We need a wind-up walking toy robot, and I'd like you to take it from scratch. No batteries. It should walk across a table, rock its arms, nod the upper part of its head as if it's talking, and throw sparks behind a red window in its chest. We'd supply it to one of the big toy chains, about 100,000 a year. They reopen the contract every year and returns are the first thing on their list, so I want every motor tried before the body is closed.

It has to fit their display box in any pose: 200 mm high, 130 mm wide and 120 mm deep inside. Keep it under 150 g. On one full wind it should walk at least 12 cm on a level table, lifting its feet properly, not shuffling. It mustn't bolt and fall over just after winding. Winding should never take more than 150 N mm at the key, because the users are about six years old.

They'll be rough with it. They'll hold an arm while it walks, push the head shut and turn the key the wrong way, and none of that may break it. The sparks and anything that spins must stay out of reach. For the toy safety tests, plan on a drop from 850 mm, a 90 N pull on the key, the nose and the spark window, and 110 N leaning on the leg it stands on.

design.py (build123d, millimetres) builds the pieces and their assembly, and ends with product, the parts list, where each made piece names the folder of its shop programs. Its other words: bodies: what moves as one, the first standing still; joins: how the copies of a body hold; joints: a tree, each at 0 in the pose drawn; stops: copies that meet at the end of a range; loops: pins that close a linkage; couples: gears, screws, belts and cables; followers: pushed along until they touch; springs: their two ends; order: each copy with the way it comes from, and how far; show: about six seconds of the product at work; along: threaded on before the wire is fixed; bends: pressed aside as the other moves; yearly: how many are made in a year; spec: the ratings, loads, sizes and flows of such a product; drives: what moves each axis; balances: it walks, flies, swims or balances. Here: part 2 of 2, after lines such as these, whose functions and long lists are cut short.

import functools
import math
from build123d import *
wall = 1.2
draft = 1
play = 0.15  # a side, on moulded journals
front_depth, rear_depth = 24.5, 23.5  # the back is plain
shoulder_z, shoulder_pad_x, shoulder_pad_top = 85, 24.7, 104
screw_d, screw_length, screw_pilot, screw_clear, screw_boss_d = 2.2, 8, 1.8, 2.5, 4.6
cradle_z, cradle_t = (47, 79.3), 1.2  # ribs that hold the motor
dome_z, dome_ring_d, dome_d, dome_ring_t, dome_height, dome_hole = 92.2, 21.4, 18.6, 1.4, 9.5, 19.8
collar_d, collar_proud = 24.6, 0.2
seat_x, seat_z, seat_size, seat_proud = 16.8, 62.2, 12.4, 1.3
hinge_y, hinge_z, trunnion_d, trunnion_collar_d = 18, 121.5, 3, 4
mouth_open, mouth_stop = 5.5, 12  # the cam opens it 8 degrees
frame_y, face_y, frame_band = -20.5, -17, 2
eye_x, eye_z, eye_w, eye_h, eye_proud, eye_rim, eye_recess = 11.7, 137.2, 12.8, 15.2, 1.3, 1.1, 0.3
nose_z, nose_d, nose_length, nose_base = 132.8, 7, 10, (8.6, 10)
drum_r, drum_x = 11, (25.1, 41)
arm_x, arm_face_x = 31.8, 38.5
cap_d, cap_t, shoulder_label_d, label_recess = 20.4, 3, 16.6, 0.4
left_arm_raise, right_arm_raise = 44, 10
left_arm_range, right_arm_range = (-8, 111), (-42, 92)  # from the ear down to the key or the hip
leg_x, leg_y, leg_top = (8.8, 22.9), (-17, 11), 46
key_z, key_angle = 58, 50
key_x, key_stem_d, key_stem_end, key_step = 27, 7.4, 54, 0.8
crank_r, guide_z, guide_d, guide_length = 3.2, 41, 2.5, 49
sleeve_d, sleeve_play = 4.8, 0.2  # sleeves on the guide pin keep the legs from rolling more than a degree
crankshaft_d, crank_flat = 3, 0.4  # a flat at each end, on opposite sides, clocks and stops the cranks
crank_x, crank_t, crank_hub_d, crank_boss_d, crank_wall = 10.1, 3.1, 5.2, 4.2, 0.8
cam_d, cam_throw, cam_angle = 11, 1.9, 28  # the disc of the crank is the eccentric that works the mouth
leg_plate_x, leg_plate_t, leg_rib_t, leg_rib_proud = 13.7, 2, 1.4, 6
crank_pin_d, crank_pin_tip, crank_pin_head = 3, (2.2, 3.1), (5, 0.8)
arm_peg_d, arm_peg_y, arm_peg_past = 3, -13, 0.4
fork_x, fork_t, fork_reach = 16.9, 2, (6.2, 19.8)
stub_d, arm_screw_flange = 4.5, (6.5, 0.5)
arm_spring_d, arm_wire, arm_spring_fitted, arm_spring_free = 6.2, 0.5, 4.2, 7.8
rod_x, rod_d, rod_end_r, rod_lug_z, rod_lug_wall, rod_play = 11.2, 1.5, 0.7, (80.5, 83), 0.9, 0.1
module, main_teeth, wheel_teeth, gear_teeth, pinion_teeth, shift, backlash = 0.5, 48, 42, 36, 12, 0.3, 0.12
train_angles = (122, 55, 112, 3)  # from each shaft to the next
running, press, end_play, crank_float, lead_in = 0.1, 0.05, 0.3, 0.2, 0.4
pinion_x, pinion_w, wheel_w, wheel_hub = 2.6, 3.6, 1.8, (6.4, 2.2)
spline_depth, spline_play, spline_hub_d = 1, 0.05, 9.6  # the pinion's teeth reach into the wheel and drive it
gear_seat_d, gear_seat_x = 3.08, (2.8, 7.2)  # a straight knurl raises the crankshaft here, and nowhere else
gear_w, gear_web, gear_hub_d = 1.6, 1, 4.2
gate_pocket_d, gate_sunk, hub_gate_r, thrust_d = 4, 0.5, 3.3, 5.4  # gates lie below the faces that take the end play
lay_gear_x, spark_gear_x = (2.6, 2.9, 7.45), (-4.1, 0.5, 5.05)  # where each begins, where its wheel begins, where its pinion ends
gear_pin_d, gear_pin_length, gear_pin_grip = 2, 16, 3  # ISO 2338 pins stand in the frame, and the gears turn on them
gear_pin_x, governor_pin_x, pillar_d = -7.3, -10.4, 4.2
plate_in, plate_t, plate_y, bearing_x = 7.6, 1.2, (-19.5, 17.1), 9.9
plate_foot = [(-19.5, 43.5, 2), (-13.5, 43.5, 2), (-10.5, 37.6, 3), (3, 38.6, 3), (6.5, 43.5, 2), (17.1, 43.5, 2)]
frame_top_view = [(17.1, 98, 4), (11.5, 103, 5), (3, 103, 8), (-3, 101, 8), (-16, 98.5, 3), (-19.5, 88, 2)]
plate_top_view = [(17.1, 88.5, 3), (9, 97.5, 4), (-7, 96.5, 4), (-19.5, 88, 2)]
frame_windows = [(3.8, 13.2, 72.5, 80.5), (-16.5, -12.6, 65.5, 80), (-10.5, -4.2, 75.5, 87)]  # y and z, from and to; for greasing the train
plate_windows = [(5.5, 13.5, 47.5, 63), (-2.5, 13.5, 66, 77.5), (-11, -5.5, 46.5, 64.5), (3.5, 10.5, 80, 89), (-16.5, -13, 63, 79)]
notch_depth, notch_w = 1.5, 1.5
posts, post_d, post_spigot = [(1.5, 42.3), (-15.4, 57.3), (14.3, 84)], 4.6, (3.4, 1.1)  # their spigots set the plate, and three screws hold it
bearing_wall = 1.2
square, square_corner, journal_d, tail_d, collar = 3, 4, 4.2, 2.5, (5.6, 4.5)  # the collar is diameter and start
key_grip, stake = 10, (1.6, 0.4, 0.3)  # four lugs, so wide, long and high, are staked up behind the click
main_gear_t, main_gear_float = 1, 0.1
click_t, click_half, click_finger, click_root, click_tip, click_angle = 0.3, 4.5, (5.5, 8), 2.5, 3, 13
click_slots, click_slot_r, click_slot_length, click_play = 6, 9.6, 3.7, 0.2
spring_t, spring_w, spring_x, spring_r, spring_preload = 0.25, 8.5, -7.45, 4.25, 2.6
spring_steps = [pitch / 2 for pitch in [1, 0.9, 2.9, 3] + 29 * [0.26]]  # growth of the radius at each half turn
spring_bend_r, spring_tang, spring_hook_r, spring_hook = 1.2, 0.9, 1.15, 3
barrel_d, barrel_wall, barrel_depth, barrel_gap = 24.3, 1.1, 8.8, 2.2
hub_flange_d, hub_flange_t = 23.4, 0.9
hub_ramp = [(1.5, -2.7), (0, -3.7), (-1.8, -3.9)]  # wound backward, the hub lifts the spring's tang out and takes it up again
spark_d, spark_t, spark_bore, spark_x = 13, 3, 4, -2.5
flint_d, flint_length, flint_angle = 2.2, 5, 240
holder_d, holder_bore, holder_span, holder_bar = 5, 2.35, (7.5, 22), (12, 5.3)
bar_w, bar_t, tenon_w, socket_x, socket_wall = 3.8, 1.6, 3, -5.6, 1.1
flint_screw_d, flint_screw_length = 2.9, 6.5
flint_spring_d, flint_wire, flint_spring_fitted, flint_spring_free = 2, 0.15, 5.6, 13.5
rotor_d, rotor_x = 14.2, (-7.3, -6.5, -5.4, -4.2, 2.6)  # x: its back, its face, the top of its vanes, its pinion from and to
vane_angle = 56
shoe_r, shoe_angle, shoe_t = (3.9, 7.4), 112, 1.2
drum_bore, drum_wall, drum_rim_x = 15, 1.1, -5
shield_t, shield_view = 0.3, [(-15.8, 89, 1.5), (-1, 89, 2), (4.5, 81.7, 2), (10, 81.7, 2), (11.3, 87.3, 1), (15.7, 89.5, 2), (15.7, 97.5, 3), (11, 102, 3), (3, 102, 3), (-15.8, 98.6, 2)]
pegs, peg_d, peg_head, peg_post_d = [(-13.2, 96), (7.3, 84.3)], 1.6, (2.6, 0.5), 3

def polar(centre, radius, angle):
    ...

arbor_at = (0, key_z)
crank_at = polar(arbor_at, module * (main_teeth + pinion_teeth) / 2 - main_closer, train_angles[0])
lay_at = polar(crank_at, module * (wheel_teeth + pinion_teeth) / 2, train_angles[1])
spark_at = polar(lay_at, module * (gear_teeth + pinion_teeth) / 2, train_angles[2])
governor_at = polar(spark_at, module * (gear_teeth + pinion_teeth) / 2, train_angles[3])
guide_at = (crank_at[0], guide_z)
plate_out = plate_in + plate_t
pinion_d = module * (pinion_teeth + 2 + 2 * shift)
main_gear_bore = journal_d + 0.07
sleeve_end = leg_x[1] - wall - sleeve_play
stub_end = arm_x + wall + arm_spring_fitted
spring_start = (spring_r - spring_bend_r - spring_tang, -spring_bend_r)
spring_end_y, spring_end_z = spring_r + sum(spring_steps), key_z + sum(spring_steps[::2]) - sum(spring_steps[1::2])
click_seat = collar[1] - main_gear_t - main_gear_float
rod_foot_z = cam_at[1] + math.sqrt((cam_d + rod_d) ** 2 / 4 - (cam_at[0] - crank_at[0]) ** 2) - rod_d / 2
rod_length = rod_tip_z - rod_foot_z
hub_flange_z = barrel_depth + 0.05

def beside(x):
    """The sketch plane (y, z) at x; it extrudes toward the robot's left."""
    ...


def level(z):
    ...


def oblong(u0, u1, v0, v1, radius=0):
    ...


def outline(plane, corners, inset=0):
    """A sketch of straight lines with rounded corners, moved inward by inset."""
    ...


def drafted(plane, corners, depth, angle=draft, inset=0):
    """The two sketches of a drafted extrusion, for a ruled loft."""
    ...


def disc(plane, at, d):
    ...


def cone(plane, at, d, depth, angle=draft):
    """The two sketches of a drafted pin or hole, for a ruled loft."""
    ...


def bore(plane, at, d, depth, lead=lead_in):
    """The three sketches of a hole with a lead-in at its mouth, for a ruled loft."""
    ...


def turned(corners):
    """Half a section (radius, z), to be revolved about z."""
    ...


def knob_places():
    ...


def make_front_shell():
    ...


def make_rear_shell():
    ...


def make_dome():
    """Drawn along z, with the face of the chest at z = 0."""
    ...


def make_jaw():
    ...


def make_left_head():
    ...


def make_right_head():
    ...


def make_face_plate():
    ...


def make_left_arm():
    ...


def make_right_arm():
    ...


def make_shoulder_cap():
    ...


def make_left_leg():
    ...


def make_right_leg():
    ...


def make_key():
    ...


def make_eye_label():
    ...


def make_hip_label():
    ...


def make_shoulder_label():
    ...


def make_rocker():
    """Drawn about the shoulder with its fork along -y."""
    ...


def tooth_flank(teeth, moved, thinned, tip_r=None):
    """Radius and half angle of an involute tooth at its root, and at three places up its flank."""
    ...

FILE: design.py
def gear_outline(teeth, moved, thinned, tip_r=None):
    root, flank = tooth_flank(teeth, moved, thinned, tip_r)
    with BuildSketch() as gear:
        with BuildLine():
            for k in range(teeth):
                at = 360 * k / teeth
                for side in (1, -1):
                    ThreePointArc(*[polar((0, 0), r, at + side * a) for r, a in flank])
                    if root != flank[0]:
                        Line(*[polar((0, 0), r, at + side * a) for r, a in (root, flank[0])])
                Line(*[polar((0, 0), flank[2][0], at + side * flank[2][1]) for side in (1, -1)])
                Line(polar((0, 0), root[0], at + root[1]), polar((0, 0), root[0], at + 360 / teeth - root[1]))
        make_face()
    return gear.sketch


def make_pinion():
    """Its reamed bore slides over the crankshaft's journal and grips on the knurled seat."""
    with BuildPart() as pinion:
        extrude(gear_outline(pinion_teeth, shift, 0), pinion_w)
        Hole(crankshaft_d / 2)
    return pinion.part


def wheel_recess(teeth, hub_d, top, web):
    """Half the section of the recess between the hub and the rim of a moulded wheel."""
    rim = module * (teeth / 2 - 1.25 - shift) - 1.2
    return turned([(hub_d / 2, top), (hub_d / 2 + 0.1, web), (rim - 0.2, web), (rim, top)])


def pinion_blank(start, end):
    """Half the section that chamfers the free end of a moulded pinion, which slides into mesh, and sinks a pocket for its gates."""
    r, pocket = pinion_d / 2 + 0.1, gate_pocket_d / 2
    return turned([(0, start), (r, start), (r, end - lead_in - 0.1), (r - lead_in - 0.1, end), (pocket + 0.1, end), (pocket, end - gate_sunk), (0, end - gate_sunk)])


def make_wheel():
    """A toothed socket in its back takes the end of the pinion; the knurl centres it and keeps it there."""
    hub_d, hub_length = wheel_hub
    (root_r, _), _ = tooth_flank(pinion_teeth, shift, 0)
    with BuildPart() as wheel:
        extrude(gear_outline(wheel_teeth, -shift, backlash), wheel_w)
        revolve(wheel_recess(wheel_teeth, spline_hub_d, wheel_w, gear_web), Axis.Z, mode=Mode.SUBTRACT)
        loft(cone(level(wheel_w), (0, 0), hub_d, hub_length - wheel_w), ruled=True)
        extrude(gear_outline(pinion_teeth, shift + spline_play / module, -spline_play), spline_depth, mode=Mode.SUBTRACT)
        loft(cone(Plane.XY, (0, 0), 2 * (root_r + lead_in), lead_in, 45), ruled=True, mode=Mode.SUBTRACT)
        loft(bore(level(spline_depth), (0, 0), gear_seat_d - press, hub_length - spline_depth, 0.3), ruled=True, mode=Mode.SUBTRACT)
    return wheel.part


def stepped_gear(start, wheel, end, hub_d):
    """A wheel and its pinion in one, on a hub; drawn along z from the middle of the motor."""
    with BuildPart() as gear:
        extrude(level(wheel) * gear_outline(gear_teeth, -shift, backlash), gear_w)
        revolve(wheel_recess(gear_teeth, pinion_d + 0.4, wheel + gear_w, wheel + gear_web), Axis.Z, mode=Mode.SUBTRACT)
        with BuildPart():
            extrude(level(wheel + gear_w) * gear_outline(pinion_teeth, shift, 0), end - wheel - gear_w)
            revolve(pinion_blank(wheel, end), Axis.Z, mode=Mode.INTERSECT)
        revolve(turned([(0, start), (hub_d / 2 - 0.25, start), (hub_d / 2, start + 0.25), (hub_d / 2, wheel), (0, wheel)]), Axis.Z)
        loft(bore(level(start), (0, 0), gear_pin_d + running, end - start, 0.3), ruled=True, mode=Mode.SUBTRACT)
    return gear.part


def make_lay_gear():
    return stepped_gear(*lay_gear_x, gear_hub_d)


def make_spark_gear():
    """The spark wheel is cemented on its hub, against a shoulder."""
    shoulder, face, r = spark_x + spark_t / 2, spark_gear_x[1], spark_bore / 2
    with BuildPart() as gear:
        add(stepped_gear(*spark_gear_x, spark_bore - 0.1))
        revolve(turned([(r - 0.3, shoulder), (r + 0.8, shoulder), (r + 0.9, face), (r - 0.3, face)]), Axis.Z)
    return gear.part


def click_reach():
    """How far the click's fingers reach past its middle."""
    return click_half - click_tip * (1 - math.cos(math.radians(click_angle)))


def click_slot():
    """A finger's tip drives against the straight end. The outer wall is an arc, so that the tip swings clear of it as the key winds."""
    drive, inner = -click_reach() - click_play, click_finger[0] - 0.3
    with BuildSketch() as slot:
        add(outline(Plane.XY, oblong(drive, drive + click_slot_length, inner, click_slot_r + 1)))
        Circle(click_slot_r, mode=Mode.INTERSECT)
        fillet(slot.vertices(), 0.25)
    return slot.face()


def make_main_gear():
    with BuildPart() as gear:
        extrude(gear_outline(main_teeth, -shift, backlash), main_gear_t)
        for k in range(click_slots):
            extrude(click_slot().rotate(Axis.Z, 360 * k / click_slots), main_gear_t, dir=(0, 0, 1), mode=Mode.SUBTRACT)
        Hole(main_gear_bore / 2)
    return gear.part


def bent_strip(plane, start, heading, moves, t):
    """The section of a strip of thickness t along its middle line: a move is a length, or (angle, radius)."""
    at, sides = start, ([], [])
    for move in moves:
        if isinstance(move, tuple):
            turn, radius = move
            way = math.copysign(90, turn)
            centre = polar(at, radius, heading + way)
            for side, edges in zip((1, -1), sides):
                edges.append(Edge.make_three_point_arc(*[polar(centre, radius - side * way / 90 * t / 2, heading - way + turn * f) for f in (0, 0.5, 1)]))
            at, heading = polar(centre, radius, heading - way + turn), heading + turn
        else:
            for side, edges in zip((1, -1), sides):
                edges.append(Edge.make_line(*[polar(p, side * t / 2, heading + 90) for p in (at, polar(at, move, heading))]))
            at = polar(at, move, heading)
    ends = [Edge.make_line(sides[0][k] @ -k, sides[1][k] @ -k) for k in (0, -1)]
    return plane * Face(Wire(sides[0] + sides[1] + ends))


def click_outline():
    """The flat click: a plate with a finger along two of its sides."""
    inner, outer = click_finger
    half = [(click_half, outer, 1), (-click_half, outer, 0.2), (-click_half, inner, 0.2), (click_root, inner, 0.45), (click_root, click_half, 0.45), (-click_half, click_half, 0.6)]
    return half + [(-u, -v, r) for u, v, r in half]


def click_hole():
    half = square / 2 + 0.01
    return oblong(-half, half, -half, half, 0.2)


def make_click():
    """Each finger lies flat beside the main gear, and its tip is bent 0.6 into a slot."""
    inner, outer = click_finger
    bend_r, knee = 4.5 * click_t, click_half - click_tip
    arc = math.radians(click_angle) * bend_r
    with BuildPart() as click:
        extrude(outline(Plane.XY, click_outline()), click_t)
        for side in (1, -1):
            along = Plane((0, side * inner, 0), x_dir=(-side, 0, 0), z_dir=(0, side, 0))
            extrude(outline(along, oblong(knee - arc / 2, click_half + 1, -1, 1)), outer - inner, mode=Mode.SUBTRACT)
            tip = bent_strip(along, (knee - arc / 2, click_t / 2), 0, [(click_angle, bend_r), click_tip - arc / 2], click_t)
            extrude(tip, outer - inner, dir=along.z_dir)
        extrude(outline(Plane.XY, click_hole()), click_t, mode=Mode.SUBTRACT)
    return click.part


def spring_moves():
    """The mainspring from its inner tang to its outer hook."""
    coils = [(180, spring_r + sum(spring_steps[:k])) for k in range(len(spring_steps))]
    return [spring_tang, (90, spring_bend_r), *coils, (90, spring_end_y), (-180, spring_hook_r), spring_hook]


def make_mainspring():
    with BuildPart() as spring:
        extrude(bent_strip(Plane.XY, spring_start, 0, spring_moves(), spring_t), spring_w, dir=(0, 0, 1))
    return spring.part


def make_spring_hub():
    """Drawn along z from the frame, turned as the mainspring lies. Its flange closes the barrel, and its nose backs the click."""
    r, lip, flange = spring_r - spring_t / 2 - 0.02, spring_t / 2 + 0.02 - spring_bend_r, hub_flange_z
    length, socket = click_seat - click_t - 0.1 + plate_in - end_play / 2, square / 2 + 0.05
    turned_square = Plane.XY.rotated((0, 0, key_angle))
    with BuildPart() as hub:
        revolve(turned([(0, 0), (r - 0.6, 0), (r - 0.1, 0.8), (r, flange), (hub_flange_d / 2, flange), (hub_flange_d / 2, flange + hub_flange_t), (r, flange + hub_flange_t), (r - 0.1, length), (0, length)]), Axis.Z)
        slot = [(spring_start[0] - 0.15, lip - 0.5), *hub_ramp, (hub_ramp[-1][0], -r - 1), (r + 1, -r - 1), (r + 1, 0.5), (r, 0.5), (r, lip, spring_bend_r - spring_t / 2), (spring_start[0] - 0.15, lip)]
        loft(drafted(level(flange), slot, -flange, -0.6), ruled=True, mode=Mode.SUBTRACT)
        extrude(outline(turned_square, oblong(-socket, socket, -socket, socket, 0.2)), length, mode=Mode.SUBTRACT)
        loft(cone(level(length), (0, 0), square + 2.4, -stake[1] - 0.2, 30), ruled=True, mode=Mode.SUBTRACT)
        loft(cone(level(length), (0, hub_gate_r), 2.4, -gate_sunk, 10), ruled=True, mode=Mode.SUBTRACT)
    return hub.part


def arbor_profile():
    (d, start), end = collar, plate_in - end_play / 2
    tip, r, journal, tail = key_x + key_grip, square_corner / 2, journal_d / 2, tail_d / 2
    return [(0, -bearing_x), (tail - 0.3, -bearing_x), (tail, 0.3 - bearing_x), (tail, -end), (square / 2 + 0.2, -end), (r, 0.5 - end), (r, click_seat), (journal, click_seat), (journal, start), (d / 2, start), (d / 2, end),
            (journal, end), (journal, bearing_x), (r, bearing_x + 0.3), (r, tip - 0.8), (square / 2 - 0.3, tip), (0, tip)]


def arbor_squares():
    return (end_play / 2 - plate_in, click_seat), (bearing_x, key_x + key_grip)


def make_arbor(staked=True):
    wide, long, high = stake
    back, flat = click_seat - click_t, square / 2
    with BuildPart() as arbor:
        revolve(turned(arbor_profile()), Axis.Z)
        for start, end in arbor_squares():
            with BuildSketch(level(start)):
                Circle(journal_d)
                Rectangle(square, square, mode=Mode.SUBTRACT)
            extrude(amount=end - start, mode=Mode.SUBTRACT)
        for k in range(4 * staked):
            across = Plane.XZ.rotated((0, 0, 90 * k))
            extrude(outline(across, [(flat, back), (flat + high, back), (flat, back - long)]), wide / 2, both=True)
            extrude(outline(across, [(flat, back - long), (flat - high / 2, back - long), (flat, back - 3 * long)]), wide / 2, both=True, mode=Mode.SUBTRACT)
    return arbor.part


def shaft_profile(half, d):
    r = d / 2
    return [(0, -half), (r - 0.3, -half), (r, 0.3 - half), (r, half - 0.3), (r - 0.3, half), (0, half)]


def past_flat(way):
    """What the flat on the side way takes from the crankshaft's section."""
    return oblong(-crankshaft_d, crankshaft_d, way * (crankshaft_d / 2 - crank_flat), way * crankshaft_d)


def crankshaft_profile():
    plain, r, (start, end) = shaft_profile(crank_x + crank_t, crankshaft_d), crankshaft_d / 2, gear_seat_x
    return [*plain[:3], (r, start - 0.2), (gear_seat_d / 2, start), (gear_seat_d / 2, end), (r, end + 0.2), *plain[3:]]


def make_crankshaft():
    with BuildPart() as shaft:
        revolve(turned(crankshaft_profile()), Axis.Z)
        for way in (1, -1):
            extrude(outline(level(way * crank_x), past_flat(way)), way * crank_t, mode=Mode.SUBTRACT)
    return shaft.part


def make_gear_pin():
    r = gear_pin_d / 2
    with BuildPart() as pin:
        revolve(turned([(0, 0), (r - 0.2, 0), (r, 0.2), (r, gear_pin_length - 0.2), (r - 0.2, gear_pin_length), (0, gear_pin_length)]), Axis.Z)
    return pin.part


def make_crank():
    """Drawn along z with its pin, and the flat of its bore, on +y."""
    cam = polar((0, 0), cam_throw, cam_angle)
    boss = leg_plate_x - 0.2 - crank_x
    with BuildPart() as crank:
        loft(cone(Plane.XY, cam, cam_d + 0.03, crank_t, 0.6), ruled=True)
        # a window lightens the cam beside the hub and the pin's boss
        with BuildSketch() as window:
            with Locations(cam):
                Circle(cam_d / 2 - crank_wall)
            Circle(crank_hub_d / 2, mode=Mode.SUBTRACT)
            with Locations((crank_boss_d / 2, 0)):
                Rectangle(cam_d, 2 * cam_d, align=(Align.MAX, Align.CENTER), mode=Mode.SUBTRACT)
            fillet(window.vertices(), 0.4)
        extrude(amount=crank_t, taper=-draft, mode=Mode.SUBTRACT)
        loft(cone(level(crank_t), (0, crank_r), crank_boss_d - 0.2, boss - crank_t), ruled=True)
        loft(bore(level(boss), (0, crank_r), crank_pin_tip[0] - press, -boss, 0.2), ruled=True, mode=Mode.SUBTRACT)
        with BuildPart(mode=Mode.SUBTRACT):
            loft(bore(Plane.XY, (0, 0), crankshaft_d - press, boss, 0.3), ruled=True)
            extrude(outline(Plane.XY, past_flat(1)), boss, mode=Mode.SUBTRACT)
    return crank.part


def crank_pin_profile():
    """From the face of the crank's boss: the knurled tip below, the journal and the head above."""
    (tip_d, tip), journal, (head_d, head_t) = crank_pin_tip, leg_plate_t + 0.4, crank_pin_head
    r = tip_d / 2
    return [(0, -tip), (r - 0.3, -tip), (r, 0.3 - tip), (r, 0), (crank_pin_d / 2, 0), (crank_pin_d / 2, journal), (head_d / 2, journal), (head_d / 2, journal + head_t - 0.3), (head_d / 2 - 0.3, journal + head_t), (0, journal + head_t)]


def make_crank_pin():
    with BuildPart() as pin:
        revolve(turned(crank_pin_profile()), Axis.Z)
    return pin.part


def make_mouth_rod():
    """Both ends are round, so it goes in either way up."""
    r = rod_d / 2
    with BuildPart() as rod:
        revolve(turned([(0, 0), (r, 0, rod_end_r), (r, rod_length, rod_end_r), (0, rod_length)]), Axis.Z)
    return rod.part


def make_spark_wheel():
    with BuildPart() as wheel:
        revolve(turned(oblong(spark_bore / 2, spark_d / 2, 0, spark_t)), Axis.Z)  # ISO 603 straight wheel
    return wheel.part


def sector(inner, outer, middle, angle):
    """A piece of a ring, about the direction middle."""
    ends = (middle - angle / 2, middle + angle / 2)
    arcs = [Edge.make_circle(r, start_angle=ends[0], end_angle=ends[1]) for r in (inner, outer)]
    return Face(Wire(arcs + [Edge.make_line(polar((0, 0), inner, a), polar((0, 0), outer, a)) for a in ends]))


def make_governor_rotor():
    """Drawn along z from the middle of the motor. The shoes lie on its face, and its vanes drive them."""
    back, face, vanes, start, end = rotor_x
    r, hub = rotor_d / 2, pinion_d / 2 + 0.05
    with BuildPart() as rotor:
        extrude(level(start) * gear_outline(pinion_teeth, shift, 0), end - start)
        revolve(pinion_blank(start, end), Axis.Z, mode=Mode.INTERSECT)
        revolve(turned([(0, back), (r, back), (r, face), (hub + 0.05, face), (hub, start), (0, start)]), Axis.Z)
        for middle in (90, 270):
            loft([level(face) * sector(hub - 0.3, r - 0.1, middle, vane_angle), level(vanes) * sector(hub - 0.3, r - 0.15, middle, vane_angle - 1)], ruled=True)
        loft(bore(level(back), (0, 0), gear_pin_d + running, end - back, 0.3), ruled=True, mode=Mode.SUBTRACT)
    return rotor.part


def make_governor_shoe():
    with BuildPart() as shoe:
        extrude(sector(*shoe_r, 0, shoe_angle), shoe_t, dir=(0, 0, 1))
    return shoe.part


def make_flint_holder():
    """Drawn along z from the middle of the spark wheel. Its bar spans the motor along x: one tenon is pressed into the frame, the other enters the plate."""
    (start, end), (bar_z, bar_y) = holder_span, holder_bar
    frame_end, frame_seat, plate_seat, plate_end = [x - spark_x for x in (-plate_out, socket_x, plate_in - 0.15, plate_out)]
    edge = [(frame_end, tenon_w / 2 - lead_in), (frame_end + lead_in, tenon_w / 2), (frame_seat, tenon_w / 2), (frame_seat, bar_w / 2), (plate_seat, bar_w / 2), (plate_seat, tenon_w / 2), (plate_end - lead_in, tenon_w / 2), (plate_end, tenon_w / 2 - lead_in)]
    with BuildPart() as holder:
        for z in (start, end):
            loft(cone(level(bar_z), (0, 0), holder_d, z - bar_z), ruled=True)
        extrude(outline(level(bar_z), [(x, bar_y - v) for x, v in edge] + [(x, bar_y + v) for x, v in reversed(edge)]), bar_t / 2, both=True)
        extrude(outline(level(bar_z), oblong(-holder_d / 2 + 0.6, holder_d / 2 - 0.6, 0, bar_y)), bar_t / 2, both=True)
        loft(bore(level(end), (0, 0), holder_bore, start - end, 0.3), ruled=True, mode=Mode.SUBTRACT)
    return holder.part


def make_flint():
    with BuildPart() as flint:
        extrude(disc(Plane.XY, (0, 0), flint_d), flint_length)
    return flint.part


def coil(d, wire, length):
    with BuildPart() as spring:
        revolve(turned(oblong(d / 2 - wire, d / 2, 0, length)), Axis.Z)
    return spring.part


def make_flint_spring():
    return coil(flint_spring_d, flint_wire, flint_spring_fitted)


def make_arm_spring():
    return coil(arm_spring_d, arm_wire, arm_spring_fitted)


def shield_holes():
    return [(governor_at, pinion_d + 0.8), (spark_at, pillar_d + 0.4), *[(at, peg_d + 0.2) for at in pegs]]


def make_spark_shield():
    """Drawn flat, with the motor's (y, z) as its (x, y)."""
    with BuildPart() as shield:
        extrude(outline(Plane.XY, shield_view), shield_t)
        extrude([disc(Plane.XY, at, d) for at, d in shield_holes()], shield_t, mode=Mode.SUBTRACT)
    return shield.part


def about(centre, angle, corners):
    """Corners turned by angle and moved to centre."""
    return [(*polar(polar(centre, u, angle), v, angle + 90), *r) for u, v, *r in corners]


def tenon_outline(grow):
    """The section of the flint holder's tenons in (y, z), grown all round."""
    (along, across), t, w = holder_bar, bar_t / 2 + grow, tenon_w / 2 + grow
    return about(spark_at, flint_angle, oblong(along - t, along + t, -across - w, -across + w, max(grow - 0.3, 0)))


def motor_side(way, top_view, windows):
    """What frame and plate share: the wall with its notches for the cradle, the bosses of two bearings, and the sleeve of the guide pin."""
    front, rear = plate_y
    notch = [(0, -notch_w / 2 - lead_in), (-lead_in - 0.2, -notch_w / 2), (-notch_depth, -notch_w / 2), (-notch_depth, notch_w / 2), (-lead_in - 0.2, notch_w / 2), (0, notch_w / 2 + lead_in)]
    notches = [about((y, z), angle, notch) for y, angle in ((rear, 0), (front, 180)) for z in cradle_z]
    inner, outer = beside(way * plate_in), beside(way * plate_out)
    with BuildPart() as side:
        extrude(outline(inner, [*plate_foot, *notches[0], *notches[1], *top_view, *notches[3], *notches[2]]), way * plate_t)
        extrude([outline(inner, oblong(*window, 1.6)) for window in windows], way * plate_t, mode=Mode.SUBTRACT)
        for at, d in ((crank_at, crankshaft_d), (arbor_at, journal_d if way > 0 else tail_d)):
            loft(cone(outer, at, d + running + 2 * bearing_wall, way * (bearing_x - plate_out), 5), ruled=True)
            loft(bore(inner, at, d + running, way * (bearing_x - plate_in), 0.3), ruled=True, mode=Mode.SUBTRACT)
        loft(cone(outer, guide_at, sleeve_d + 0.2, way * (sleeve_end - plate_out), 0.6), ruled=True)
        loft(cone(beside(way * sleeve_end), guide_at, guide_d + 0.4, way * (plate_out + 3 - sleeve_end), 0.6), ruled=True, mode=Mode.SUBTRACT)
        loft(bore(inner, guide_at, guide_d + (2 * play if way > 0 else -press), way * (plate_t + 3.5)), ruled=True, mode=Mode.SUBTRACT)
    return side.part


def frame_corings():
    """The hollows that core the frame's posts from behind."""
    with BuildPart() as corings:
        for at in posts:
            loft(cone(beside(-plate_out), at, post_d - 1.8, 2 * plate_out - screw_length - 0.5, 1), ruled=True)
    return corings.part


def make_motor_frame(staked=True):
    """Everything stands in it on its own until the plate goes on."""
    floor, back = beside(-plate_in), beside(-plate_out)
    hook_at, (head_d, head_t) = (spring_end_y + spring_hook_r, spring_end_z), peg_head
    with BuildPart() as frame:
        add(motor_side(-1, frame_top_view, frame_windows))
        # barrel with webs to two posts, and the long boss that stands the crankshaft upright
        crank_top = pinion_x - crank_float / 2 + plate_in
        loft(cone(floor, arbor_at, barrel_d + 2 * barrel_wall, barrel_depth, 0.6), ruled=True)
        for y, z in posts[:2]:
            web = about(arbor_at, math.degrees(math.atan2(z - key_z, y)), oblong(barrel_d / 2 - 1, math.dist(arbor_at, (y, z)), 0.2 - post_d / 2, post_d / 2 - 0.2))
            loft(drafted(floor, web, barrel_depth, 0.6), ruled=True)
        loft(cone(back, crank_at, crankshaft_d + 2.6, crank_top + plate_t, 0.6), ruled=True)
        loft(cone(floor, arbor_at, barrel_d, crank_top, -0.6), ruled=True, mode=Mode.SUBTRACT)
        loft([disc(back, crank_at, crankshaft_d + running), disc(floor.offset(0.7), crank_at, crankshaft_d + running), disc(floor.offset(crank_top), crank_at, crankshaft_d + 0.35)], ruled=True, mode=Mode.SUBTRACT)
        # the spring's hook wraps a post at one end of a gap in the barrel; the other end keeps it there
        loft(drafted(floor, oblong(barrel_d / 2 - 1, barrel_d / 2 + 3, hook_at[1], hook_at[1] + barrel_gap), barrel_depth, -0.6), ruled=True, mode=Mode.SUBTRACT)
        loft(cone(floor, hook_at, 2 * spring_hook_r - spring_t - 0.02, barrel_depth, 0.6), ruled=True)
        # governor drum, and the pegs that are staked over the shield
        rim = drum_rim_x + plate_in
        loft(cone(floor, governor_at, drum_bore + 2 * drum_wall, rim), ruled=True)
        for at in pegs:
            loft(cone(floor, at, peg_post_d, rim), ruled=True)
            extrude(disc(floor.offset(rim), at, peg_d), shield_t + (0 if staked else head_t * (head_d / peg_d) ** 2))
            if staked:
                extrude(disc(floor.offset(rim + shield_t), at, head_d), head_t)
        loft(bore(floor.offset(rim), governor_at, drum_bore, -rim, 0.3), ruled=True, mode=Mode.SUBTRACT)
        # pillars of the three pins
        loft(cone(back, governor_at, pillar_d, plate_out + governor_pin_x - 0.9), ruled=True)
        for at, gear, foot in ((lay_at, lay_gear_x, gear_pin_x), (spark_at, spark_gear_x, gear_pin_x), (governor_at, rotor_x, governor_pin_x)):
            top = gear[0] - end_play / 2
            loft(cone(beside(top), at, pillar_d - 0.2, -plate_in - top, -0.6), ruled=True)
            loft(bore(beside(top), at, gear_pin_d - press, foot - top, 0.3), ruled=True, mode=Mode.SUBTRACT)
            if top > foot + 2 * gear_pin_grip:
                loft(cone(beside(foot + gear_pin_grip), at, gear_pin_d - press, top - foot - gear_pin_grip, -0.8), ruled=True, mode=Mode.SUBTRACT)
        # socket of the flint holder
        loft(drafted(floor, tenon_outline(socket_wall), socket_x + plate_in), ruled=True)
        extrude(outline(beside(socket_x), tenon_outline(-press / 2)), -plate_out - socket_x, mode=Mode.SUBTRACT)
        # posts
        spigot_d, spigot = post_spigot
        for at in posts:
            loft(cone(floor, at, post_d + 0.3, 2 * plate_in, 0.6), ruled=True)
            extrude(disc(beside(plate_in), at, spigot_d), spigot)
            loft(cone(beside(plate_in + spigot), at, screw_pilot + 0.1, -screw_length - 0.5, 0.6), ruled=True, mode=Mode.SUBTRACT)
        add(frame_corings(), mode=Mode.SUBTRACT)
    return frame.part


def rod_guide():
    """The hole in the plate's lug, with its funnel."""
    with BuildPart() as guide:
        loft(bore(level(rod_lug_z[1]), (rod_x, crank_at[0]), rod_d + 2 * rod_play, rod_lug_z[0] - rod_lug_z[1], 0.5), ruled=True)
    return guide.part


def make_motor_plate():
    inner, r = beside(plate_in), rod_d / 2 + rod_play + rod_lug_wall
    with BuildPart() as plate:
        add(motor_side(1, plate_top_view, plate_windows))
        # funnels find the pins, the flint holder and the posts
        for at, gear in ((lay_at, lay_gear_x), (spark_at, spark_gear_x), (governor_at, rotor_x)):
            face = gear[-1] + end_play / 2
            if gear is not lay_gear_x:
                loft(cone(beside(face), at, thrust_d, plate_in - face, -draft), ruled=True)
            loft(bore(beside(face), at, gear_pin_d + running, plate_out - face, 0.5), ruled=True, mode=Mode.SUBTRACT)
        loft([outline(inner.offset(x), tenon_outline(grow)) for x, grow in ((0, 0.3), (lead_in, play), (plate_t, play))], ruled=True, mode=Mode.SUBTRACT)
        for at in posts:
            loft(bore(inner, at, post_spigot[0] + running, plate_t, 0.3), ruled=True, mode=Mode.SUBTRACT)
        # lug that guides the mouth rod just over its cam
        y = crank_at[0]
        with BuildPart():
            extrude(outline(level(rod_lug_z[0]), [(plate_out, y - r - 0.3), (rod_x + r, y - r, r - 0.1), (rod_x + r, y + r, r - 0.1), (plate_out, y + r + 0.3)]), rod_lug_z[1] - rod_lug_z[0])
            add(rod_guide(), mode=Mode.SUBTRACT)
    return plate.part


def tapping_screw(d, length):
    """Pan-head screw for plastics and light metals, with a cross recess."""
    head_r, head_h, tip = 0.95 * d, 0.83 * d, 0.8 * d
    with BuildPart() as screw:
        revolve(turned([(0, -length), (0.1 * d, -length), (d / 2, tip - length), (d / 2, 0), (head_r, 0), (head_r, head_h, 0.5 * head_h), (0, head_h)]), Axis.Z)
        with BuildSketch(level(head_h)):
            Rectangle(d, d / 4)
            Rectangle(d / 4, d)
        extrude(amount=-head_h / 2, mode=Mode.SUBTRACT)
    return screw.part


def make_screw():
    return tapping_screw(screw_d, screw_length)


def make_flint_screw():
    return tapping_screw(flint_screw_d, flint_screw_length)


def make_arm_screw():
    flange_d, flange_t = arm_screw_flange
    with BuildPart() as screw:
        add(make_screw())
        extrude(disc(Plane.XY, (0, 0), flange_d), flange_t)
    return screw.part


def make_guide_pin():
    with BuildPart() as pin:
        revolve(turned(shaft_profile(guide_length / 2, guide_d)), Axis.Z)
    return pin.part


def on_axis(at, x, angle=0, way=1):
    """Places a piece that is drawn along z on the cross axis through at (y, z), from x toward the left (way 1) or the right."""
    return Location(Plane((x, *at), x_dir=(0, *polar((0, 0), 1, angle)), z_dir=(way, 0, 0)))


def meshing(wheel_angle, teeth, toward):
    """The angle of a pinion that lies toward that direction from its wheel."""
    return toward + 180 + (180 - (wheel_angle - toward) * teeth) / pinion_teeth


shoulder_at = (0, shoulder_z)
rocker_angle = math.degrees(math.atan2(crank_r, -arm_peg_y))
flint_way = (0, *polar((0, 0), 1, flint_angle))

if __name__ == "__main__":
    head = Pos(0, hinge_y, hinge_z) * Rot(-mouth_open, 0, 0) * Pos(0, -hinge_y, -hinge_z)
    flint_line = Location(Plane((spark_x, *spark_at), x_dir=(1, 0, 0), z_dir=flint_way))
    sides = (1, -1)
    pinion_angle = meshing(key_angle, main_teeth, train_angles[0])
    lay_angle = meshing(pinion_angle, wheel_teeth, train_angles[1])
    spark_angle = meshing(lay_angle, gear_teeth, train_angles[2])
    governor_angle = meshing(spark_angle, gear_teeth, train_angles[3])
    gear_pin, crank, crank_pin, rocker = make_gear_pin(), make_crank(), make_crank_pin(), make_rocker()
    shoe, screw, arm_spring, arm_screw, cap = make_governor_shoe(), make_screw(), make_arm_spring(), make_arm_screw(), make_shoulder_cap()
    eye_label, hip_label, shoulder_label = make_eye_label(), make_hip_label(), make_shoulder_label()
    assembly = Compound(children=[
        make_front_shell(),  # Front shell-1
        make_rear_shell(),  # Rear shell-1
        *[Pos(x, wall, z) * Rot(-90, 0, 0) * screw for x, z, r in knob_places()],  # Screw
        Pos(0, -front_depth - collar_proud, dome_z) * Rot(90, 0, 0) * make_dome(),  # Dome-1

        make_jaw(),  # Jaw-1
        head * make_left_head(),  # Left head-1
        head * make_right_head(),  # Right head-1
        head * make_face_plate(),  # Face plate-1
        Pos(0, *shoulder_at) * Rot(-left_arm_raise, 0, 0) * make_left_arm(),  # Left arm-1
        Pos(0, *shoulder_at) * Rot(-right_arm_raise, 0, 0) * make_right_arm(),  # Right arm-1
        Pos(0, *shoulder_at) * Rot(-rocker_angle, 0, 0) * rocker,  # Rocker-1
        Pos(0, *shoulder_at) * Rot(rocker_angle, 180, 0) * rocker,  # Rocker-2
        *[on_axis(shoulder_at, side * (arm_x + wall), 0, side) * arm_spring for side in sides],  # Arm spring
        *[on_axis(shoulder_at, side * stub_end, 0, side) * arm_screw for side in sides],  # Arm screw
        *[on_axis(shoulder_at, side * drum_x[1], 0, side) * cap for side in sides],  # Shoulder cap
        Pos(0, 0, 2 * crank_r) * make_left_leg(),  # Left leg-1
        make_right_leg(),  # Right leg-1
        Pos(0, *arbor_at) * Rot(key_angle, 0, 0) * make_key(),  # Key-1
        make_motor_frame(),  # Motor frame-1
        make_motor_plate(),  # Motor plate-1
        *[on_axis(at, plate_out) * screw for at in posts],  # Screw
        on_axis(arbor_at, 0, key_angle) * make_arbor(),  # Arbor-1
        on_axis(arbor_at, end_play / 2 - plate_in, 90) * make_spring_hub(),  # Spring hub-1
        on_axis(arbor_at, spring_x, 90) * make_mainspring(),  # Mainspring-1
        on_axis(arbor_at, click_seat - click_t, key_angle) * make_click(),  # Click-1
        on_axis(arbor_at, click_seat + main_gear_float / 2, key_angle) * make_main_gear(),  # Main gear-1
        on_axis(crank_at, 0) * make_crankshaft(),  # Crankshaft-1
        on_axis(crank_at, pinion_x, pinion_angle) * make_pinion(),  # Pinion-1
        on_axis(crank_at, pinion_x + pinion_w - spline_depth, pinion_angle) * make_wheel(),  # Wheel-1
        *[on_axis(at, x) * gear_pin for at, x in ((lay_at, gear_pin_x), (spark_at, gear_pin_x), (governor_at, governor_pin_x))],  # Gear pin
        on_axis(lay_at, 0, lay_angle) * make_lay_gear(),  # Lay gear-1
        on_axis(spark_at, 0, spark_angle) * make_spark_gear(),  # Spark gear-1
        on_axis(spark_at, spark_x - spark_t / 2) * make_spark_wheel(),  # Spark wheel-1
        on_axis(governor_at, 0, governor_angle) * make_governor_rotor(),  # Governor rotor-1
        *[on_axis(governor_at, rotor_x[1], governor_angle + angle) * shoe for angle in (0, 180)],  # Governor shoe
        flint_line * make_flint_holder(),  # Flint holder-1
        flint_line * Pos(0, 0, spark_d / 2) * make_flint(),  # Flint-1
        flint_line * Pos(0, 0, spark_d / 2 + flint_length) * make_flint_spring(),  # Flint spring-1
        flint_line * Pos(0, 0, holder_span[1]) * make_flint_screw(),  # Flint screw-1
        on_axis((0, 0), drum_rim_x) * make_spark_shield(),  # Spark shield-1
        *[on_axis(crank_at, side * crank_x, 0, side) * crank for side in sides],  # Crank
        *[on_axis(polar(crank_at, crank_r, side * 90), side * (leg_plate_x - 0.2), 0, side) * crank_pin for side in sides],  # Crank pin
        on_axis(guide_at, 0) * make_guide_pin(),  # Guide pin-1
        Pos(rod_x, crank_at[0], rod_foot_z) * make_mouth_rod(),  # Mouth rod-1
        *[head * Pos(side * eye_x, face_y - eye_proud + eye_recess, eye_z) * Rot(90, 0, 0) * eye_label for side in sides],  # Eye label
        *[Pos(side * seat_x, -front_depth - seat_proud, seat_z) * Rot(90, 0, 0) * hip_label for side in sides],  # Hip label
        *[on_axis(shoulder_at, side * (drum_x[1] + cap_t - label_recess), 0, side) * shoulder_label for side in sides],  # Shoulder label
    ])


def made(name, material, finish, **more):
    return {name: {"folder": name.lower().replace(" ", "_"), "material": material, "finish": finish, **more}}


def hinge(name, on, moves, at, x=0, **more):
    return {"name": name, "type": "hinge", "on": on, "moves": moves, "at": [x, *at], "axis": [1, 0, 0], **more}


def put(copies, way, travel):
    return {"put": copies.split(", "), "from": way, "travel": travel}


bronze, white, plated = "#7d7660 plastic", "#eeeadf plastic", "zinc steel"
left, right, ahead, behind, above, below = [1, 0, 0], [-1, 0, 0], [0, -1, 0], [0, 1, 0], [0, 0, 1], [0, 0, -1]
face_way = [0, *polar((0, 0), 1, 180 - mouth_open)]

product = {
    "name": "Wind-up walking toy robot",
    "yearly": 100000,
    "pieces": {
        **made("Front shell", "ABS", bronze),
        **made("Rear shell", "ABS", bronze),
        **made("Jaw", "ABS", bronze),
        **made("Left head", "ABS", bronze),
        **made("Right head", "ABS", bronze),
        **made("Face plate", "ABS", bronze),
        **made("Left arm", "ABS", bronze),
        **made("Right arm", "ABS", bronze),
        **made("Shoulder cap", "ABS", bronze),
        **made("Left leg", "ABS", bronze),
        **made("Right leg", "ABS", bronze),
        **made("Dome", "PC", "#c8101a clear plastic"),
        **made("Key", "ABS", "#d63c2c plastic"),
        **made("Rocker", "acetal (POM)", white),
        **made("Arm spring", "stainless steel 304", "stainless steel"),
        **made("Motor frame", "acetal (POM)", white, set=True),
        **made("Motor plate", "acetal (POM)", white),
        **made("Arbor", "cold-heading steel C10C", plated, set=True),
        **made("Spring hub", "acetal (POM)", white),
        **made("Mainspring", "spring steel", "blackened steel", flexible=True),
        **made("Click", "spring steel", "blackened steel", flexible=True),
        **made("Main gear", "steel DC01", plated),
        **made("Crankshaft", "bolt steel 23MnB4", "steel"),
        **made("Guide pin", "bolt steel 23MnB4", "steel"),
        **made("Pinion", "brass C360", "brass"),
        **made("Wheel", "PA6", white),
        **made("Lay gear", "acetal (POM)", white),
        **made("Spark gear", "PA6", white),
        **made("Governor rotor", "acetal (POM)", white),
        **made("Governor shoe", "steel DC01", plated),
        **made("Flint holder", "zinc", "zinc"),
        **made("Flint spring", "stainless steel 304", "stainless steel"),
        **made("Spark shield", "galvanised steel DX51D", plated),
        **made("Crank", "zinc", "zinc"),
        **made("Crank pin", "cold-heading steel C10C", plated),
        **made("Mouth rod", "cold-heading steel C10C", "blackened steel"),
        **made("Eye label", "PET", "#f2f0e8 plastic"),
        **made("Hip label", "PET", "#e0d428 plastic"),
        **made("Shoulder label", "PET", "#d8604a plastic"),
        "Flint": {"bought": "ferrocerium flint 2.2 x 5", "material": "ferrocerium", "finish": "dark grey paint", "grams": 0.12},
        "Screw": {"bought": f"TAPPING {screw_d}x{screw_length}"},
        "Flint screw": {"bought": f"TAPPING {flint_screw_d}x{flint_screw_length}"},
        "Spark wheel": {"bought": f"grinding wheel {spark_d} x {spark_t} x {spark_bore}, aluminium oxide, grit 60", "material": "corundum", "finish": "grey paint", "grams": 0.8},
        "Gear pin": {"bought": f"ISO2338 {gear_pin_d}x{gear_pin_length}"},
        "Arm screw": {"bought": f"flanged pan-head screw for plastics {screw_d} x {screw_length}", "material": "steel", "finish": plated, "grams": 0.46,
                      "threads": [{"male": True, "d": screw_d, "pitch": -1, "from": [0, 0, 0], "to": [0, 0, -screw_length]}]},
    },
    "bodies": {
        "torso": ["Front shell-1", "Rear shell-1", "Jaw-1", "Motor frame-1", "Motor plate-1"],
        "arbor": ["Arbor-1", "Key-1", "Click-1", "Spring hub-1"],
        "main gear": ["Main gear-1"],
        "crankshaft": ["Crankshaft-1", "Pinion-1", "Wheel-1", "Crank-1", "Crank-2", "Crank pin-1", "Crank pin-2"],
        "lay gear": ["Lay gear-1"],
        "spark wheel": ["Spark gear-1", "Spark wheel-1"],
        "governor": ["Governor rotor-1", "Governor shoe-1", "Governor shoe-2"],  # the shoes also float 0.1 outward
        "flint": ["Flint-1"],
        "left leg": ["Left leg-1"],
        "right leg": ["Right leg-1"],
        "left rocker": ["Rocker-1", "Arm spring-1", "Arm screw-1"],
        "right rocker": ["Rocker-2", "Arm spring-2", "Arm screw-2"],
        "left arm": ["Left arm-1", "Shoulder cap-1", "Shoulder label-1"],
        "right arm": ["Right arm-1", "Shoulder cap-2", "Shoulder label-2"],
        "mouth rod": ["Mouth rod-1"],
        "head": ["Left head-1", "Right head-1", "Face plate-1", "Eye label-1", "Eye label-2"],
    },
    "joins": [
        ["Motor frame-1", "Spark shield-1", "stake"],
        *[[copy, "Motor frame-1", "press"] for copy in ("Gear pin-1", "Gear pin-2", "Gear pin-3", "Guide pin-1", "Flint holder-1")],
        ["Arbor-1", "Click-1", "stake"],
        ["Key-1", "Arbor-1", "press"],
        *[[copy, "Crankshaft-1", "press"] for copy in ("Pinion-1", "Wheel-1", "Crank-1", "Crank-2")],
        ["Spark wheel-1", "Spark gear-1", "glue"],
        *[[f"Crank pin-{k}", f"Crank-{k}", "press"] for k in (1, 2)],
        ["Dome-1", "Front shell-1", "glue"],
        ["Left head-1", "Right head-1", "glue"],
        ["Face plate-1", "Left head-1", "glue"],
        ["Face plate-1", "Right head-1", "glue"],
        ["Shoulder cap-1", "Left arm-1", "glue"],
        ["Shoulder cap-2", "Right arm-1", "glue"],
        # the labels are self-adhesive
        *[[f"Eye label-{k}", "Face plate-1", "glue"] for k in (1, 2)],
        *[[f"Hip label-{k}", "Front shell-1", "glue"] for k in (1, 2)],
        *[[f"Shoulder label-{k}", f"Shoulder cap-{k}", "glue"] for k in (1, 2)],
    ],
    "joints": [
        hinge("run", "torso", "main gear", arbor_at, 2),
        hinge("wind", "main gear", "arbor", arbor_at, 2, holds_by=["Click-1", "Main gear-1"]),  # a ratchet, which turns one way until the spring is tight
        hinge("crank", "torso", "crankshaft", crank_at),
        hinge("lay gear", "torso", "lay gear", lay_at, lay_gear_x[1]),
        hinge("spark wheel", "torso", "spark wheel", spark_at),
        hinge("governor", "torso", "governor", governor_at, rotor_x[3]),
        {"name": "flint", "type": "slide", "on": "torso", "moves": "flint", "at": [spark_x, *polar(spark_at, holder_span[0] + 2, flint_angle)], "axis": flint_way, "range": [-0.3, 0.3]},  # its spring feeds it 3 mm more as it wears
        hinge("left leg", "crankshaft", "left leg", polar(crank_at, crank_r, 90), leg_plate_x + 1),
        hinge("right leg", "crankshaft", "right leg", polar(crank_at, crank_r, -90), -leg_plate_x - 1),
        hinge("left shoulder", "torso", "left rocker", shoulder_at, shoulder_pad_x - 1),
        hinge("right shoulder", "torso", "right rocker", shoulder_at, 1 - shoulder_pad_x),
        hinge("left arm", "left rocker", "left arm", shoulder_at, arm_x, range=left_arm_range, holds_by=["Arm spring-1", "Left arm-1"]),
        hinge("right arm", "right rocker", "right arm", shoulder_at, -arm_x, range=right_arm_range, holds_by=["Arm spring-2", "Right arm-1"]),
        {"name": "mouth rod", "type": "slide", "on": "torso", "moves": "mouth rod", "at": [rod_x, crank_at[0], rod_lug_z[0] + 1], "axis": above, "range": [-3, 1.5]},
        hinge("mouth", "torso", "head", (hinge_y, hinge_z), range=[mouth_open - mouth_stop, mouth_open + 1.4]),
    ],
    "stops": [
        {"joint": "left arm", "at": left_arm_range[0], "between": ["Left arm-1", "Left head-1"]},
        {"joint": "left arm", "at": left_arm_range[1], "between": ["Left arm-1", "Key-1"]},
        {"joint": "right arm", "at": right_arm_range[0], "between": ["Right arm-1", "Right head-1"]},
        {"joint": "right arm", "at": right_arm_range[1], "between": ["Right arm-1", "Front shell-1"]},
        {"joint": "mouth", "at": mouth_open - mouth_stop, "between": ["Left head-1", "Jaw-1"]},
    ],
    "loops": [
        *[{"between": [f"{name} leg", "torso"], "type": "slot", "at": [side * (leg_x[1] - 1), *guide_at], "axis": left, "along": above} for name, side in (("left", 1), ("right", -1))],
        *[{"between": [f"{name} rocker", f"{name} leg"], "type": "slot", "at": [side * (fork_x + 1), arm_peg_y, shoulder_z + side * crank_r], "axis": left, "along": [0, arm_peg_y, side * crank_r]} for name, side in (("left", 1), ("right", -1))],
    ],
    "couples": [
        {"follows": "crank", "drive": "run", "ratio": -main_teeth / pinion_teeth, "between": ["Pinion-1", "Main gear-1"]},
        {"follows": "lay gear", "drive": "crank", "ratio": -wheel_teeth / pinion_teeth, "between": ["Lay gear-1", "Wheel-1"]},
        {"follows": "spark wheel", "drive": "lay gear", "ratio": -gear_teeth / pinion_teeth, "between": ["Spark gear-1", "Lay gear-1"]},
        {"follows": "governor", "drive": "spark wheel", "ratio": -gear_teeth / pinion_teeth, "between": ["Governor rotor-1", "Spark gear-1"]},
    ],
    "followers": [
        {"joint": "mouth rod", "between": ["Mouth rod-1", "Crank-1"], "toward": -1},
        {"joint": "mouth", "between": ["Right head-1", "Mouth rod-1"], "toward": 1},
        {"joint": "flint", "between": ["Flint-1", "Spark wheel-1"], "toward": -1},
    ],
    # There is nothing electric. The mainspring drives the main gear through hub, arbor and click; its torque falls from peak to rated as it unwinds
    "drives": [{"joint": "run", "by": ["Mainspring-1", "Main gear-1"], "rated": 0.06, "peak": 0.12, "speed": 100}],
    "bends": [["Click-1", "Main gear-1"]],
    "springs": [
        {"copy": "Mainspring-1", "from": ["torso", [spring_x + spring_w / 2, spring_end_y + 2 * spring_hook_r, spring_end_z - spring_hook]], "to": ["arbor", [spring_x + spring_w / 2, -spring_start[1], key_z + spring_start[0]]]},
        {"copy": "Flint spring-1", "from": ["flint", [spark_x, *polar(spark_at, spark_d / 2 + flint_length, flint_angle)]], "to": ["torso", [spark_x, *polar(spark_at, spark_d / 2 + flint_length + flint_spring_fitted, flint_angle)]]},
        *[{"copy": f"Arm spring-{k}", "from": [f"{name} arm", [side * (arm_x + wall), *shoulder_at]], "to": [f"{name} rocker", [side * stub_end, *shoulder_at]]} for k, name, side in ((1, "left", 1), (2, "right", -1))],
    ],
    "order": [
        {"group": "arbor", "steps": [{"put": ["Arbor-1"]}, put("Main gear-1", right, 16), put("Click-1", right, 16), put("Spring hub-1", right, 16)]},
        {"group": "crankshaft", "steps": [{"put": ["Crankshaft-1"]}, put("Pinion-1", right, 20), put("Wheel-1", left, 10)]},
        {"group": "spark wheel", "steps": [{"put": ["Spark gear-1"]}, put("Spark wheel-1", right, 6)]},
        {"group": "works", "steps": [
            {"put": ["Motor frame-1"]},
            put("Gear pin-1, Gear pin-2, Gear pin-3", left, 20),
            put("Guide pin-1", left, 50),
            put("Governor rotor-1", left, 20),
            put("Governor shoe-1, Governor shoe-2", left, 20),
            put("Spark shield-1", left, 20),
            put("Flint holder-1", left, 25),
            put("@spark wheel", left, 20),
            put("Lay gear-1", left, 15),
            put("Mainspring-1", left, 20),  # pushed out of the winder's sleeve
            put("@arbor", left, 25),
            put("@crankshaft", left, 28),
            put("Motor plate-1", left, 35),
            put("Screw-5, Screw-6, Screw-7", left, 15),
            put("Flint-1", flint_way, 30),
            put("Flint spring-1", flint_way, 30),
            put("Flint screw-1", flint_way, 20),
            put("Crank-1", left, 10),
            put("Crank-2", right, 10),
            put("Left leg-1", left, 60),
            put("Right leg-1", right, 60),
            put("Crank pin-1", left, 12),
            put("Crank pin-2", right, 12),
            put("Key-1", left, 15),
        ]},
        {"put": ["Front shell-1"]},
        put("Dome-1", ahead, 10),
        put("@works", behind, 70),
        put("Jaw-1", behind, 45),
        *[put(f"Rocker-{k}", [0, *polar((0, 0), 1, -side * rocker_angle)], 40) for k, side in ((1, 1), (2, -1))],
        put("Rear shell-1", behind, 40),
        put("Screw-1, Screw-2, Screw-3, Screw-4", behind, 25),
        put("Mouth rod-1", above, 60),
        put("Right head-1", right, 50),
        put("Left head-1", left, 35),
        put("Face plate-1", face_way, 30),
        *[put(copy, way, 20) for k, name, way in ((1, "Left", left), (2, "Right", right)) for copy in (f"{name} arm-1", f"Arm spring-{k}", f"Arm screw-{k}", f"Shoulder cap-{k}", f"Shoulder label-{k}")],
        put("Eye label-1, Eye label-2", face_way, 15),
        put("Hip label-1, Hip label-2", ahead, 10),
    ],
    "show": [
        {"move": {"wind": -1800}, "seconds": 2},
        {"move": {"run": 360}, "seconds": 3.6, "steady": True},
        {"move": {"left arm": 60, "right arm": 50}, "seconds": 1},
    ],
    "balances": True,
    "spec": {
        "grams": 120,
        "use": "toy",
        "drop_mm": 850,
        # what a child may pull on the key, the nose and the dome, and lean on the standing leg
        "loads": [
            {"on": "Right leg-1", "newtons": 110, "way": above, "at": [-leg_plate_x - 1, crank_at[0], leg_top - wall]},
            {"on": "Key-1", "newtons": 90, "way": left, "at": [key_stem_end, *arbor_at]},
            {"on": "Face plate-1", "newtons": 90, "way": face_way, "at": [0, *about((hinge_y, hinge_z), -mouth_open, [(face_y - nose_length - hinge_y, nose_z - hinge_z)])[0]]},
            {"on": "Dome-1", "newtons": 90, "way": ahead, "at": [0, -front_depth - dome_height, dome_z]},
        ],
    },
}
